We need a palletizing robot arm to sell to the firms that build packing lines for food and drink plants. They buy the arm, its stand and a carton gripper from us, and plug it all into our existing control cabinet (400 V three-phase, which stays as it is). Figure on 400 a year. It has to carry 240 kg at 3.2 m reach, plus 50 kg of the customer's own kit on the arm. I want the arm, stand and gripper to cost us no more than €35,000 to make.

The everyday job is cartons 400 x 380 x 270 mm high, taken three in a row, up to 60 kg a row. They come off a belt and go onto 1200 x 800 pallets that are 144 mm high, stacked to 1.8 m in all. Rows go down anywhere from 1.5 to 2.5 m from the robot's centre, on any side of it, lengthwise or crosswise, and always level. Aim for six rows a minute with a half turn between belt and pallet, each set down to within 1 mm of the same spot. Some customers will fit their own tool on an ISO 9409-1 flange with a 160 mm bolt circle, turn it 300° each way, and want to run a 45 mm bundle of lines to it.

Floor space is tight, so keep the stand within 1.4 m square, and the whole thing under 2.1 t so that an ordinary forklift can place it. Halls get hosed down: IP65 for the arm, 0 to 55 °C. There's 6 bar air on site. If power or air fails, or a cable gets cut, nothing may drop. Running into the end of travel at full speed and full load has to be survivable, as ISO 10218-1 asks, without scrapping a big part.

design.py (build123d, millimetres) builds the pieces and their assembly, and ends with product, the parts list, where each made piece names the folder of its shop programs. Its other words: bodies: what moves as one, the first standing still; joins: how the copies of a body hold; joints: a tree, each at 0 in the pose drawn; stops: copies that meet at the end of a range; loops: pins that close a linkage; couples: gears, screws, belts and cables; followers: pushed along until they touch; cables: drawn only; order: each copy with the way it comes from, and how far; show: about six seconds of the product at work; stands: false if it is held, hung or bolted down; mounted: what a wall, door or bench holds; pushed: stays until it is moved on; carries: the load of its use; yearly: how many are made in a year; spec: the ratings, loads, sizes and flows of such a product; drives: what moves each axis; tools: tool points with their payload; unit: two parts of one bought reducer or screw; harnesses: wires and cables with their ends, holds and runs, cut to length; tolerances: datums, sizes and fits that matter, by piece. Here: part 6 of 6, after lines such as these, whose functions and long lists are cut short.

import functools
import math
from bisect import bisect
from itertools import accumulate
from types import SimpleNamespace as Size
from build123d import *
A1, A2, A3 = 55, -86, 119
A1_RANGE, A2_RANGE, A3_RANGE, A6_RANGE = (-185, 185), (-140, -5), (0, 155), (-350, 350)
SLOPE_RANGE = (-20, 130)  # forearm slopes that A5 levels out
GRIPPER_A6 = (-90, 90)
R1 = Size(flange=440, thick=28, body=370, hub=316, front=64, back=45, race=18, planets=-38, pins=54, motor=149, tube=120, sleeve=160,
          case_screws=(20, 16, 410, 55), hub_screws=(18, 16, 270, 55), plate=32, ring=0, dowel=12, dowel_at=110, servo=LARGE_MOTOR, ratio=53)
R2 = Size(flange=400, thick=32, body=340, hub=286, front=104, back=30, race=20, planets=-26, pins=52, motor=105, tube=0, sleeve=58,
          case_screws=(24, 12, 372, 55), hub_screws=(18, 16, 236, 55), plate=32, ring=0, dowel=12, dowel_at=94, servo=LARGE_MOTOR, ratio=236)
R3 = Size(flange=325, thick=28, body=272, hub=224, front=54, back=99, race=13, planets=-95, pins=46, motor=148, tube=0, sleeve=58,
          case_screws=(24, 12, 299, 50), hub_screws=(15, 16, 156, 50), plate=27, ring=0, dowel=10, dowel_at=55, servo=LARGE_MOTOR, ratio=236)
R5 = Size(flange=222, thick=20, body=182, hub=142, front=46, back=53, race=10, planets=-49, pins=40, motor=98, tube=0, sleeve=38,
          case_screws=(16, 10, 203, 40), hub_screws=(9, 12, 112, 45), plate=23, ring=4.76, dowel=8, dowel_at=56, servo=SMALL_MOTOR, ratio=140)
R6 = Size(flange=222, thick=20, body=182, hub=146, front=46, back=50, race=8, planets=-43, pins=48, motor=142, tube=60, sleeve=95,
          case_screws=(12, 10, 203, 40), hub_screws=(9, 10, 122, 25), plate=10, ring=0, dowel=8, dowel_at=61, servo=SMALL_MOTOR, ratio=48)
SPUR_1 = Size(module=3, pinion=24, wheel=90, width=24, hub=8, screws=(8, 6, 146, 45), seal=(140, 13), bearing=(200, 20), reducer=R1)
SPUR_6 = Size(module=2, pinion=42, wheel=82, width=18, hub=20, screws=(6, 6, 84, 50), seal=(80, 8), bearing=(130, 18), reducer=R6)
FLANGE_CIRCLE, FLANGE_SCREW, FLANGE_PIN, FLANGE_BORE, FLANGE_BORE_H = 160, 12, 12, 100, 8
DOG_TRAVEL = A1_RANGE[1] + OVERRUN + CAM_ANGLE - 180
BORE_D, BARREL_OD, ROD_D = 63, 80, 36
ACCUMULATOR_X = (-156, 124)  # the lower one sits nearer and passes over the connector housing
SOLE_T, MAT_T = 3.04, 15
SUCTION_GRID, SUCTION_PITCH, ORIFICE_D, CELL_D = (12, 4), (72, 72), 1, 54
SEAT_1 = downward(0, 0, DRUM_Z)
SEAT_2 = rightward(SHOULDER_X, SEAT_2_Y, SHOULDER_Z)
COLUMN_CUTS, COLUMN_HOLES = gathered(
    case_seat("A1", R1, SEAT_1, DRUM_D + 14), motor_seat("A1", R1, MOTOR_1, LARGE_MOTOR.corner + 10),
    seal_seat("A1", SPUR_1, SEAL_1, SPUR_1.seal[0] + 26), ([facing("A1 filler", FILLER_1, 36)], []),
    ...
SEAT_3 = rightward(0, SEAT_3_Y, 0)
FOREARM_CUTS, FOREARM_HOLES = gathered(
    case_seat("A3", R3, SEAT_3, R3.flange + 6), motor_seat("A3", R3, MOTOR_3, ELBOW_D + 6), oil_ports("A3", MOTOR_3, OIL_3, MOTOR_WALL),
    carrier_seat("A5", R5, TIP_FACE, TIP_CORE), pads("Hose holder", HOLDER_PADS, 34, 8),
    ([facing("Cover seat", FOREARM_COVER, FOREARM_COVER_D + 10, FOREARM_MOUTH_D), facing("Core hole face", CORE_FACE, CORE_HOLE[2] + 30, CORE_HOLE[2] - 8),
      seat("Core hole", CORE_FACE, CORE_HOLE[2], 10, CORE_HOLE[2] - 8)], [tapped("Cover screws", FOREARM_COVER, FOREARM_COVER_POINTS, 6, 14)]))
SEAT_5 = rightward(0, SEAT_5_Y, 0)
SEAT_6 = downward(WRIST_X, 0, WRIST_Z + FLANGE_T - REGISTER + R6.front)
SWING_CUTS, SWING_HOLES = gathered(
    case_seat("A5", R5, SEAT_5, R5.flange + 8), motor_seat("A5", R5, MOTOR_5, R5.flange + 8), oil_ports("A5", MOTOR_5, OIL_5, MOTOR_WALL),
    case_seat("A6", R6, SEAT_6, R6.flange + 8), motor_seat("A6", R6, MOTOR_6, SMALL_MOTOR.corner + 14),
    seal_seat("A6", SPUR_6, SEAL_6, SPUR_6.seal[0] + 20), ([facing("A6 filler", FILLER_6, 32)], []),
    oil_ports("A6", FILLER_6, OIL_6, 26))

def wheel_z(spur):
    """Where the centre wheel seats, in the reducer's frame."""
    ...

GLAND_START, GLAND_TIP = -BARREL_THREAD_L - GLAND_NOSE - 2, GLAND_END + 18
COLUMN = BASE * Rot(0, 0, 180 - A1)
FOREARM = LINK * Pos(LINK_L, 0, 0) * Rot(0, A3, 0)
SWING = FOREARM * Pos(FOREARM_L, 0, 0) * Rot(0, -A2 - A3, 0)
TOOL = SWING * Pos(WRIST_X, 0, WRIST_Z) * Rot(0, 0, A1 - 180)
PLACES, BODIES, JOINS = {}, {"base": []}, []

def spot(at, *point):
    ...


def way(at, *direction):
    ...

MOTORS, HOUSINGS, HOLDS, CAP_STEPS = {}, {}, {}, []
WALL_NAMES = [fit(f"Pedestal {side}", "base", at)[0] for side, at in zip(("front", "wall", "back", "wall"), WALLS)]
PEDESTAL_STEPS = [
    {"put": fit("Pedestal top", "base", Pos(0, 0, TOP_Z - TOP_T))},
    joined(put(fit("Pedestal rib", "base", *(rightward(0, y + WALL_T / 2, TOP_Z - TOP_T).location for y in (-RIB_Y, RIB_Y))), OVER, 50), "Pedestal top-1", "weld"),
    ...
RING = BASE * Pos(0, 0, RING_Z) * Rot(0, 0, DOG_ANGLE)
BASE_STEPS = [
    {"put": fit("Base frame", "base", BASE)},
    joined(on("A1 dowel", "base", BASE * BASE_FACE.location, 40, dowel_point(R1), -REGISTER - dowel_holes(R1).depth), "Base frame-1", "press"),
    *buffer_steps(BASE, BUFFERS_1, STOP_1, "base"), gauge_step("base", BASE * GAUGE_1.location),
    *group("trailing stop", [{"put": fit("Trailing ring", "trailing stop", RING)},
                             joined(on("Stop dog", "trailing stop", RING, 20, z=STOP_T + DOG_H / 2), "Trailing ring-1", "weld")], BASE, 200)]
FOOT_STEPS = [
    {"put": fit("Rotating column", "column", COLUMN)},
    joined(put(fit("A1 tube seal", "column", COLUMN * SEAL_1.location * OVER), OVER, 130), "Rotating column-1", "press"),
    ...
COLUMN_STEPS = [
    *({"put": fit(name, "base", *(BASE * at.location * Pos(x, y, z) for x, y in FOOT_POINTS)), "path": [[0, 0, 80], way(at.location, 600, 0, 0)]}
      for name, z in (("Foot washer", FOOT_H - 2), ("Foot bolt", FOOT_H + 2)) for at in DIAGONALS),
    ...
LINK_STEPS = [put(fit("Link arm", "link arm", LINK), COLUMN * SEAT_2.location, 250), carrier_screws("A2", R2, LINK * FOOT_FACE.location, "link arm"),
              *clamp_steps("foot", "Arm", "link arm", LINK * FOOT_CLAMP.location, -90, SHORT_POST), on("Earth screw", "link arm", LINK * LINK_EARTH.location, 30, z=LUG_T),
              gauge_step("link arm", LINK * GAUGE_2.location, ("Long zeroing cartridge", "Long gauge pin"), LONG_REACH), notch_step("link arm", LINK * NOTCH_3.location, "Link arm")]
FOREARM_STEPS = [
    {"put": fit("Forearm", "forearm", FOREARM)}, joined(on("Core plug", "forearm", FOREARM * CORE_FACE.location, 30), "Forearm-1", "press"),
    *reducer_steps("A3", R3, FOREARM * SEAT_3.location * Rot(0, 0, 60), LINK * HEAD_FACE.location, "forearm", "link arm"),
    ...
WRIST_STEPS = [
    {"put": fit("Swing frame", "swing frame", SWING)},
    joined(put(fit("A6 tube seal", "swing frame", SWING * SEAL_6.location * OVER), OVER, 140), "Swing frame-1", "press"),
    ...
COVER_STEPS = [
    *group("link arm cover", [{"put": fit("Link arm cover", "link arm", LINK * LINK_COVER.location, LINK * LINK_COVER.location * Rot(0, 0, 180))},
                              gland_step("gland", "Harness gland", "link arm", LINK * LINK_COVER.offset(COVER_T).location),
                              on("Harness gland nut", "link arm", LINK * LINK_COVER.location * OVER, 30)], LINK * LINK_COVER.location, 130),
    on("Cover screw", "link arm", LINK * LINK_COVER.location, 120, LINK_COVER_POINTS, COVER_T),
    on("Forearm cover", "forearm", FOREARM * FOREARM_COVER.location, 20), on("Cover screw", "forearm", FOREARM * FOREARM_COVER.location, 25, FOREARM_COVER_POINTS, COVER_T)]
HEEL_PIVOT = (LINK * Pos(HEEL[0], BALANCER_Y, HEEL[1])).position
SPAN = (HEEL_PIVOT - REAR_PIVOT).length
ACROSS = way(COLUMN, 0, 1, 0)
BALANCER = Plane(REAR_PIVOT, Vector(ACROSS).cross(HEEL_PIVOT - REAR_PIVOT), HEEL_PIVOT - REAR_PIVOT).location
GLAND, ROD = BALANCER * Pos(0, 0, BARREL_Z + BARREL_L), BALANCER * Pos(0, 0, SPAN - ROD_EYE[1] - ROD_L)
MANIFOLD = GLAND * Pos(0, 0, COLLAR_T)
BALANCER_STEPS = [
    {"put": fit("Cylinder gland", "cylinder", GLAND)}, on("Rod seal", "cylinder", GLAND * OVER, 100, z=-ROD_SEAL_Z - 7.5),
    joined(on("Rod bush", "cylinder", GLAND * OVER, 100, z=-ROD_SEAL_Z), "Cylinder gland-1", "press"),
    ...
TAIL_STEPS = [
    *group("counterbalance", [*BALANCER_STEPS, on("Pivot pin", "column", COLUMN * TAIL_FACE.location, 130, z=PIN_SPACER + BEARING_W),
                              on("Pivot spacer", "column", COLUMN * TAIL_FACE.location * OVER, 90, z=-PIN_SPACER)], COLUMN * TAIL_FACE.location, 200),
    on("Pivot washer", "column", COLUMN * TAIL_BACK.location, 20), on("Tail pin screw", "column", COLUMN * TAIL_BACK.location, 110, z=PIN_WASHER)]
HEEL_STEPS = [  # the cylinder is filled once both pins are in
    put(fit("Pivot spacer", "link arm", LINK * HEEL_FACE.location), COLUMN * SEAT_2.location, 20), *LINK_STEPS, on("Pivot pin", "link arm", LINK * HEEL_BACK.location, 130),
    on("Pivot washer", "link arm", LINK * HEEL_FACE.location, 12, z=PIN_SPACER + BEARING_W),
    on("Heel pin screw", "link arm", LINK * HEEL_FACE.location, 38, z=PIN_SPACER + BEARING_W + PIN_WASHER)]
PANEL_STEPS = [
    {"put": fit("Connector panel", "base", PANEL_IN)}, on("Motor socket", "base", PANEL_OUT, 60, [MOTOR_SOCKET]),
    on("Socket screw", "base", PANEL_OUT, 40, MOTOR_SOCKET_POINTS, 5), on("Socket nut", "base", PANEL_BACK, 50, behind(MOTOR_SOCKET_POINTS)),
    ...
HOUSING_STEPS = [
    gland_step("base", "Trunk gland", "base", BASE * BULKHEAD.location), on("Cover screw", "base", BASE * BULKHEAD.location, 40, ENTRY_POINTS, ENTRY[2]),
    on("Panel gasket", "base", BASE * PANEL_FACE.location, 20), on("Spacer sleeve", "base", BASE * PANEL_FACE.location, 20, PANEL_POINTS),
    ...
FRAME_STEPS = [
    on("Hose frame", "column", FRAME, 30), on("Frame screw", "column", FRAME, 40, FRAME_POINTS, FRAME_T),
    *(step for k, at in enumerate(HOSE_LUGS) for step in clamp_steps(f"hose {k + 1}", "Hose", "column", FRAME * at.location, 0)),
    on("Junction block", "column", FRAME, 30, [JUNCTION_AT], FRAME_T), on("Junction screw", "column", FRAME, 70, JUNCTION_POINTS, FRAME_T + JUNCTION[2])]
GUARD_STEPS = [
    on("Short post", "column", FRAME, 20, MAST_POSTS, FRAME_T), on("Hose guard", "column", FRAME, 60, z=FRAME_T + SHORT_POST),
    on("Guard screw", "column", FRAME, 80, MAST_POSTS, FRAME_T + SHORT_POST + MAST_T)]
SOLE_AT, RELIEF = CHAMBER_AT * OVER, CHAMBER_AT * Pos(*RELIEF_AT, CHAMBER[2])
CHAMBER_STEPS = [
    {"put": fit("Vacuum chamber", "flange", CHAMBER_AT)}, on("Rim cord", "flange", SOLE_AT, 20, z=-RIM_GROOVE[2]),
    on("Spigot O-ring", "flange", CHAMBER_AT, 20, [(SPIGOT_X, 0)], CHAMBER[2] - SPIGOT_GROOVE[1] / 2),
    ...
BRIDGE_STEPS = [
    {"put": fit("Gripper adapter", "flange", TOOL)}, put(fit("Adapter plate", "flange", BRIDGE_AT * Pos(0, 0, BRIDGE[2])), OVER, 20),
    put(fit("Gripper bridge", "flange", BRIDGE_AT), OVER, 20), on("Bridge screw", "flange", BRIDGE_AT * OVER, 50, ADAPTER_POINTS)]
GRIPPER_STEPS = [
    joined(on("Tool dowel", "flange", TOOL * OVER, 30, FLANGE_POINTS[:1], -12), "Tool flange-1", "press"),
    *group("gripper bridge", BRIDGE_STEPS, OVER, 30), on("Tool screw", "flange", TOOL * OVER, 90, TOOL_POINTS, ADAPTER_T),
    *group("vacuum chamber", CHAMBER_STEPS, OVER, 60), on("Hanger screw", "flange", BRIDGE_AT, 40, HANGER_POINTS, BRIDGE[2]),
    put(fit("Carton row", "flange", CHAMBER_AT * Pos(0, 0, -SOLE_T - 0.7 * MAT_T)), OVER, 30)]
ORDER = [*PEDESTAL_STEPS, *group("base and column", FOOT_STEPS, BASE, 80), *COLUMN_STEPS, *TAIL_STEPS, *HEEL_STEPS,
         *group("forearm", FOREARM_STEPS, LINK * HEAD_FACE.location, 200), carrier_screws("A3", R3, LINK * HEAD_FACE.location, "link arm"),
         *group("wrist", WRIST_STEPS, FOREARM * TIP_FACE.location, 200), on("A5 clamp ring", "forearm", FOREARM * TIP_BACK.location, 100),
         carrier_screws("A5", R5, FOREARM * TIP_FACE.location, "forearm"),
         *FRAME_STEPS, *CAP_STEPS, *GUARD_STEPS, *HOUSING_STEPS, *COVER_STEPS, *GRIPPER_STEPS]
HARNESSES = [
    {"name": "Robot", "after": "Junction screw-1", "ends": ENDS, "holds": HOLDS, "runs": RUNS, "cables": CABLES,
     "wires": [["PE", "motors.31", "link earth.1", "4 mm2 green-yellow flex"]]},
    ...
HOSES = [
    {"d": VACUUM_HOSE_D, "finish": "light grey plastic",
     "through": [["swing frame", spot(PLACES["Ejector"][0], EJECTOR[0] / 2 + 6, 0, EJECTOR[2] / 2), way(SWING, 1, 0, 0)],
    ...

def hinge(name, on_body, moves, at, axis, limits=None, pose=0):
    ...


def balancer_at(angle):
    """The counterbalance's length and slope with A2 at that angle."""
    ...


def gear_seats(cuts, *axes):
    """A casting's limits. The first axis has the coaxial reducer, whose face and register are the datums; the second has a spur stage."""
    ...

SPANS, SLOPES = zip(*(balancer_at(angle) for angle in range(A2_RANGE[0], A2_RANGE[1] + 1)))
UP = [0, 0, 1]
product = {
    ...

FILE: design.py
    "joints": [
        hinge("A1", "base", "column", COLUMN * SEAT_1.location, [0, 0, -1], A1_RANGE, A1),
        hinge("A2", "column", "link arm", COLUMN * SEAT_2.location, ACROSS, A2_RANGE, A2),
        hinge("A3", "link arm", "forearm", FOREARM * SEAT_3.location, ACROSS, A3_RANGE, A3),
        hinge("A5", "forearm", "swing frame", SWING * SEAT_5.location, way(COLUMN, 0, -1, 0), SLOPE_RANGE, A2 + A3),
        hinge("A6", "swing frame", "flange", SWING * SEAT_6.location, UP, A6_RANGE, A1),
        hinge("A1 stop", "base", "trailing stop", RING, UP, (-DOG_TRAVEL, DOG_TRAVEL)),
        hinge("A1 centre", "column", "A1 centre", COLUMN * SEAT_1.offset(wheel_z(SPUR_1) + SPUR_1.bearing[1] / 2).location, UP),
        hinge("A6 centre", "swing frame", "A6 centre", SWING * SEAT_6.offset(wheel_z(SPUR_6) + SPUR_6.bearing[1] / 2).location, UP),
        hinge("A1 rotor", "column", "A1 rotor", MOTORS["A1"], UP),
        hinge("A2 rotor", "column", "A2 rotor", MOTORS["A2"], ACROSS),
        hinge("A3 rotor", "forearm", "A3 rotor", MOTORS["A3"], ACROSS),
        hinge("A5 rotor", "swing frame", "A5 rotor", MOTORS["A5"], ACROSS),
        hinge("A6 rotor", "swing frame", "A6 rotor", MOTORS["A6"], UP),
        hinge("balancer swing", "column", "cylinder", BALANCER, ACROSS, (min(SLOPES) - 0.2, max(SLOPES) + 0.2), balancer_at(A2)[1]),
        {"name": "balancer stroke", "type": "slide", "on": "cylinder", "moves": "rod", "at": spot(GLAND), "axis": way(BALANCER),
         "range": [min(SPANS) - SPAN - 0.5, max(SPANS) - SPAN + 0.5]}],
    "followers": [{"joint": "A1 stop", "between": ["Stop dog-1", "Stop cam-1"], "pushed": True}],
    "stops": [{"joint": "A1 stop", "at": side * DOG_TRAVEL, "between": ["Stop dog-1", f"Large buffer-{k + 1}"]} for k, side in enumerate((-1, 1))],
    "loops": [{"between": ["rod", "link arm"], "at": list(HEEL_PIVOT), "axis": ACROSS}],
    "couples": [
        {"follows": "A1 centre", "drive": "A1", "ratio": R1.ratio, "between": ["A1 centre gear-1", "A1 crankshaft-1"], "unit": True},
        {"follows": "A1 rotor", "drive": "A1 centre", "ratio": -SPUR_1.wheel / SPUR_1.pinion, "between": ["A1 pinion-1", "A1 centre wheel-1"]},
        {"follows": "A2 rotor", "drive": "A2", "ratio": R2.ratio, "between": ["A2 input gear-1", "A2 crankshaft-1"], "unit": True},
        {"follows": "A3 rotor", "drive": "A3", "ratio": -R3.ratio, "between": ["A3 input gear-1", "A3 crankshaft-1"], "unit": True},
        {"follows": "A5 rotor", "drive": "A5", "ratio": R5.ratio, "between": ["A5 input gear-1", "A5 crankshaft-1"], "unit": True},
        {"follows": "A6 centre", "drive": "A6", "ratio": R6.ratio, "between": ["A6 centre gear-1", "A6 crankshaft-1"], "unit": True},
        {"follows": "A6 rotor", "drive": "A6 centre", "ratio": -SPUR_6.wheel / SPUR_6.pinion, "between": ["A6 pinion-1", "A6 centre wheel-1"]}],
    # Motor x ratio x 0.8, or what the reducer bears for its rated life at 15 rpm if that is less. Stretched out with 240 kg, A2 holds 13100 N m,
    # 9000 of them by the counterbalance; A3 holds 5600, which is 92% of its reducer's rating and 82% of what its motor gives without end.
    "drives": [
        {"joint": "A1", "by": ["Large motor stator-1", "Large motor rotor-1"], "rated": 4900, "peak": 12250, "speed": 105, "brake": True},
        {"joint": "A2", "by": ["Large motor stator-2", "Large motor rotor-2"], "rated": 6790, "peak": 17500, "speed": 101, "brake": True},
        {"joint": "A3", "by": ["Large motor stator-3", "Large motor rotor-3"], "rated": 6100, "peak": 15250, "speed": 107, "brake": True},
        {"joint": "A5", "by": ["Small motor stator-2", "Small motor rotor-2"], "rated": 1225, "peak": 3000, "speed": 173, "brake": True},
        {"joint": "A6", "by": ["Small motor stator-1", "Small motor rotor-1"], "rated": 490, "peak": 1225, "speed": 242, "brake": True}],
    "tools": [{"on": "Tool flange-1", "at": spot(TOOL), "payload_kg": 240, "limits": {"vacuum gripper": {"A6": list(GRIPPER_A6)}}}],
    "tolerances": {"Rotating column": gear_seats(COLUMN_CUTS, "A2", "A1"), "Forearm": gear_seats(FOREARM_CUTS, "A3"), "Swing frame": gear_seats(SWING_CUTS, "A5", "A6"),
                   "together": [["Gauge bar", "Swing frame"]]},
    "harnesses": HARNESSES,
    "cables": HOSES,
    "order": ORDER,
    "show": [
        {"move": {"A2": 14, "A3": 8, "A5": 22}, "seconds": 0.8},
        {"move": {"A2": 0, "A3": -30, "A5": -30}, "seconds": 0.9},
        {"move": {"A1": -190, "A6": GRIPPER_A6[1]}, "seconds": 2.8},
        {"move": {"A2": 50, "A3": -18, "A5": 32}, "seconds": 1.1},
        {"move": {"A2": 0, "A3": -15, "A5": -15}, "seconds": 1},
        {"move": {"A1": 0, "A3": 0, "A5": 0, "A6": 0}, "seconds": 2.8}],
    "carries": [{"on": ["Tool flange-1"], "newtons": 2350}, {"on": ["Forearm-1"], "newtons": 490}],  # payload and supplementary load
    "stands": False,
    "mounted": ["Floor plate-1"],
    "spec": {"grams": 1845000, "volts": 400, "ip": 65, "celsius": [0, 55], "mates": [["Tool flange-1", f"PCD {FLANGE_CIRCLE}"]],
             "loads": [{"in": "Cylinder barrel-1", "bar": 300}],
             "flows": [{"of": "oil", "bar": 300, "in": spot(MANIFOLD, ACCUMULATOR_X[1], 0, 6), "out": spot(GLAND, BORE_D / 2 - 5, 0, GLAND_START - 10), "bore": 4},
                       {"of": "air", "bar": -0.4, "in": spot(SOLE_AT, 1.5 * SUCTION_PITCH[0], 1.5 * SUCTION_PITCH[1], SOLE_T / 2),
                        "out": spot(PLACES["Hose spigot"][0], 0, 0, 30), "bore": 0.8 * ORIFICE_D}]},
}
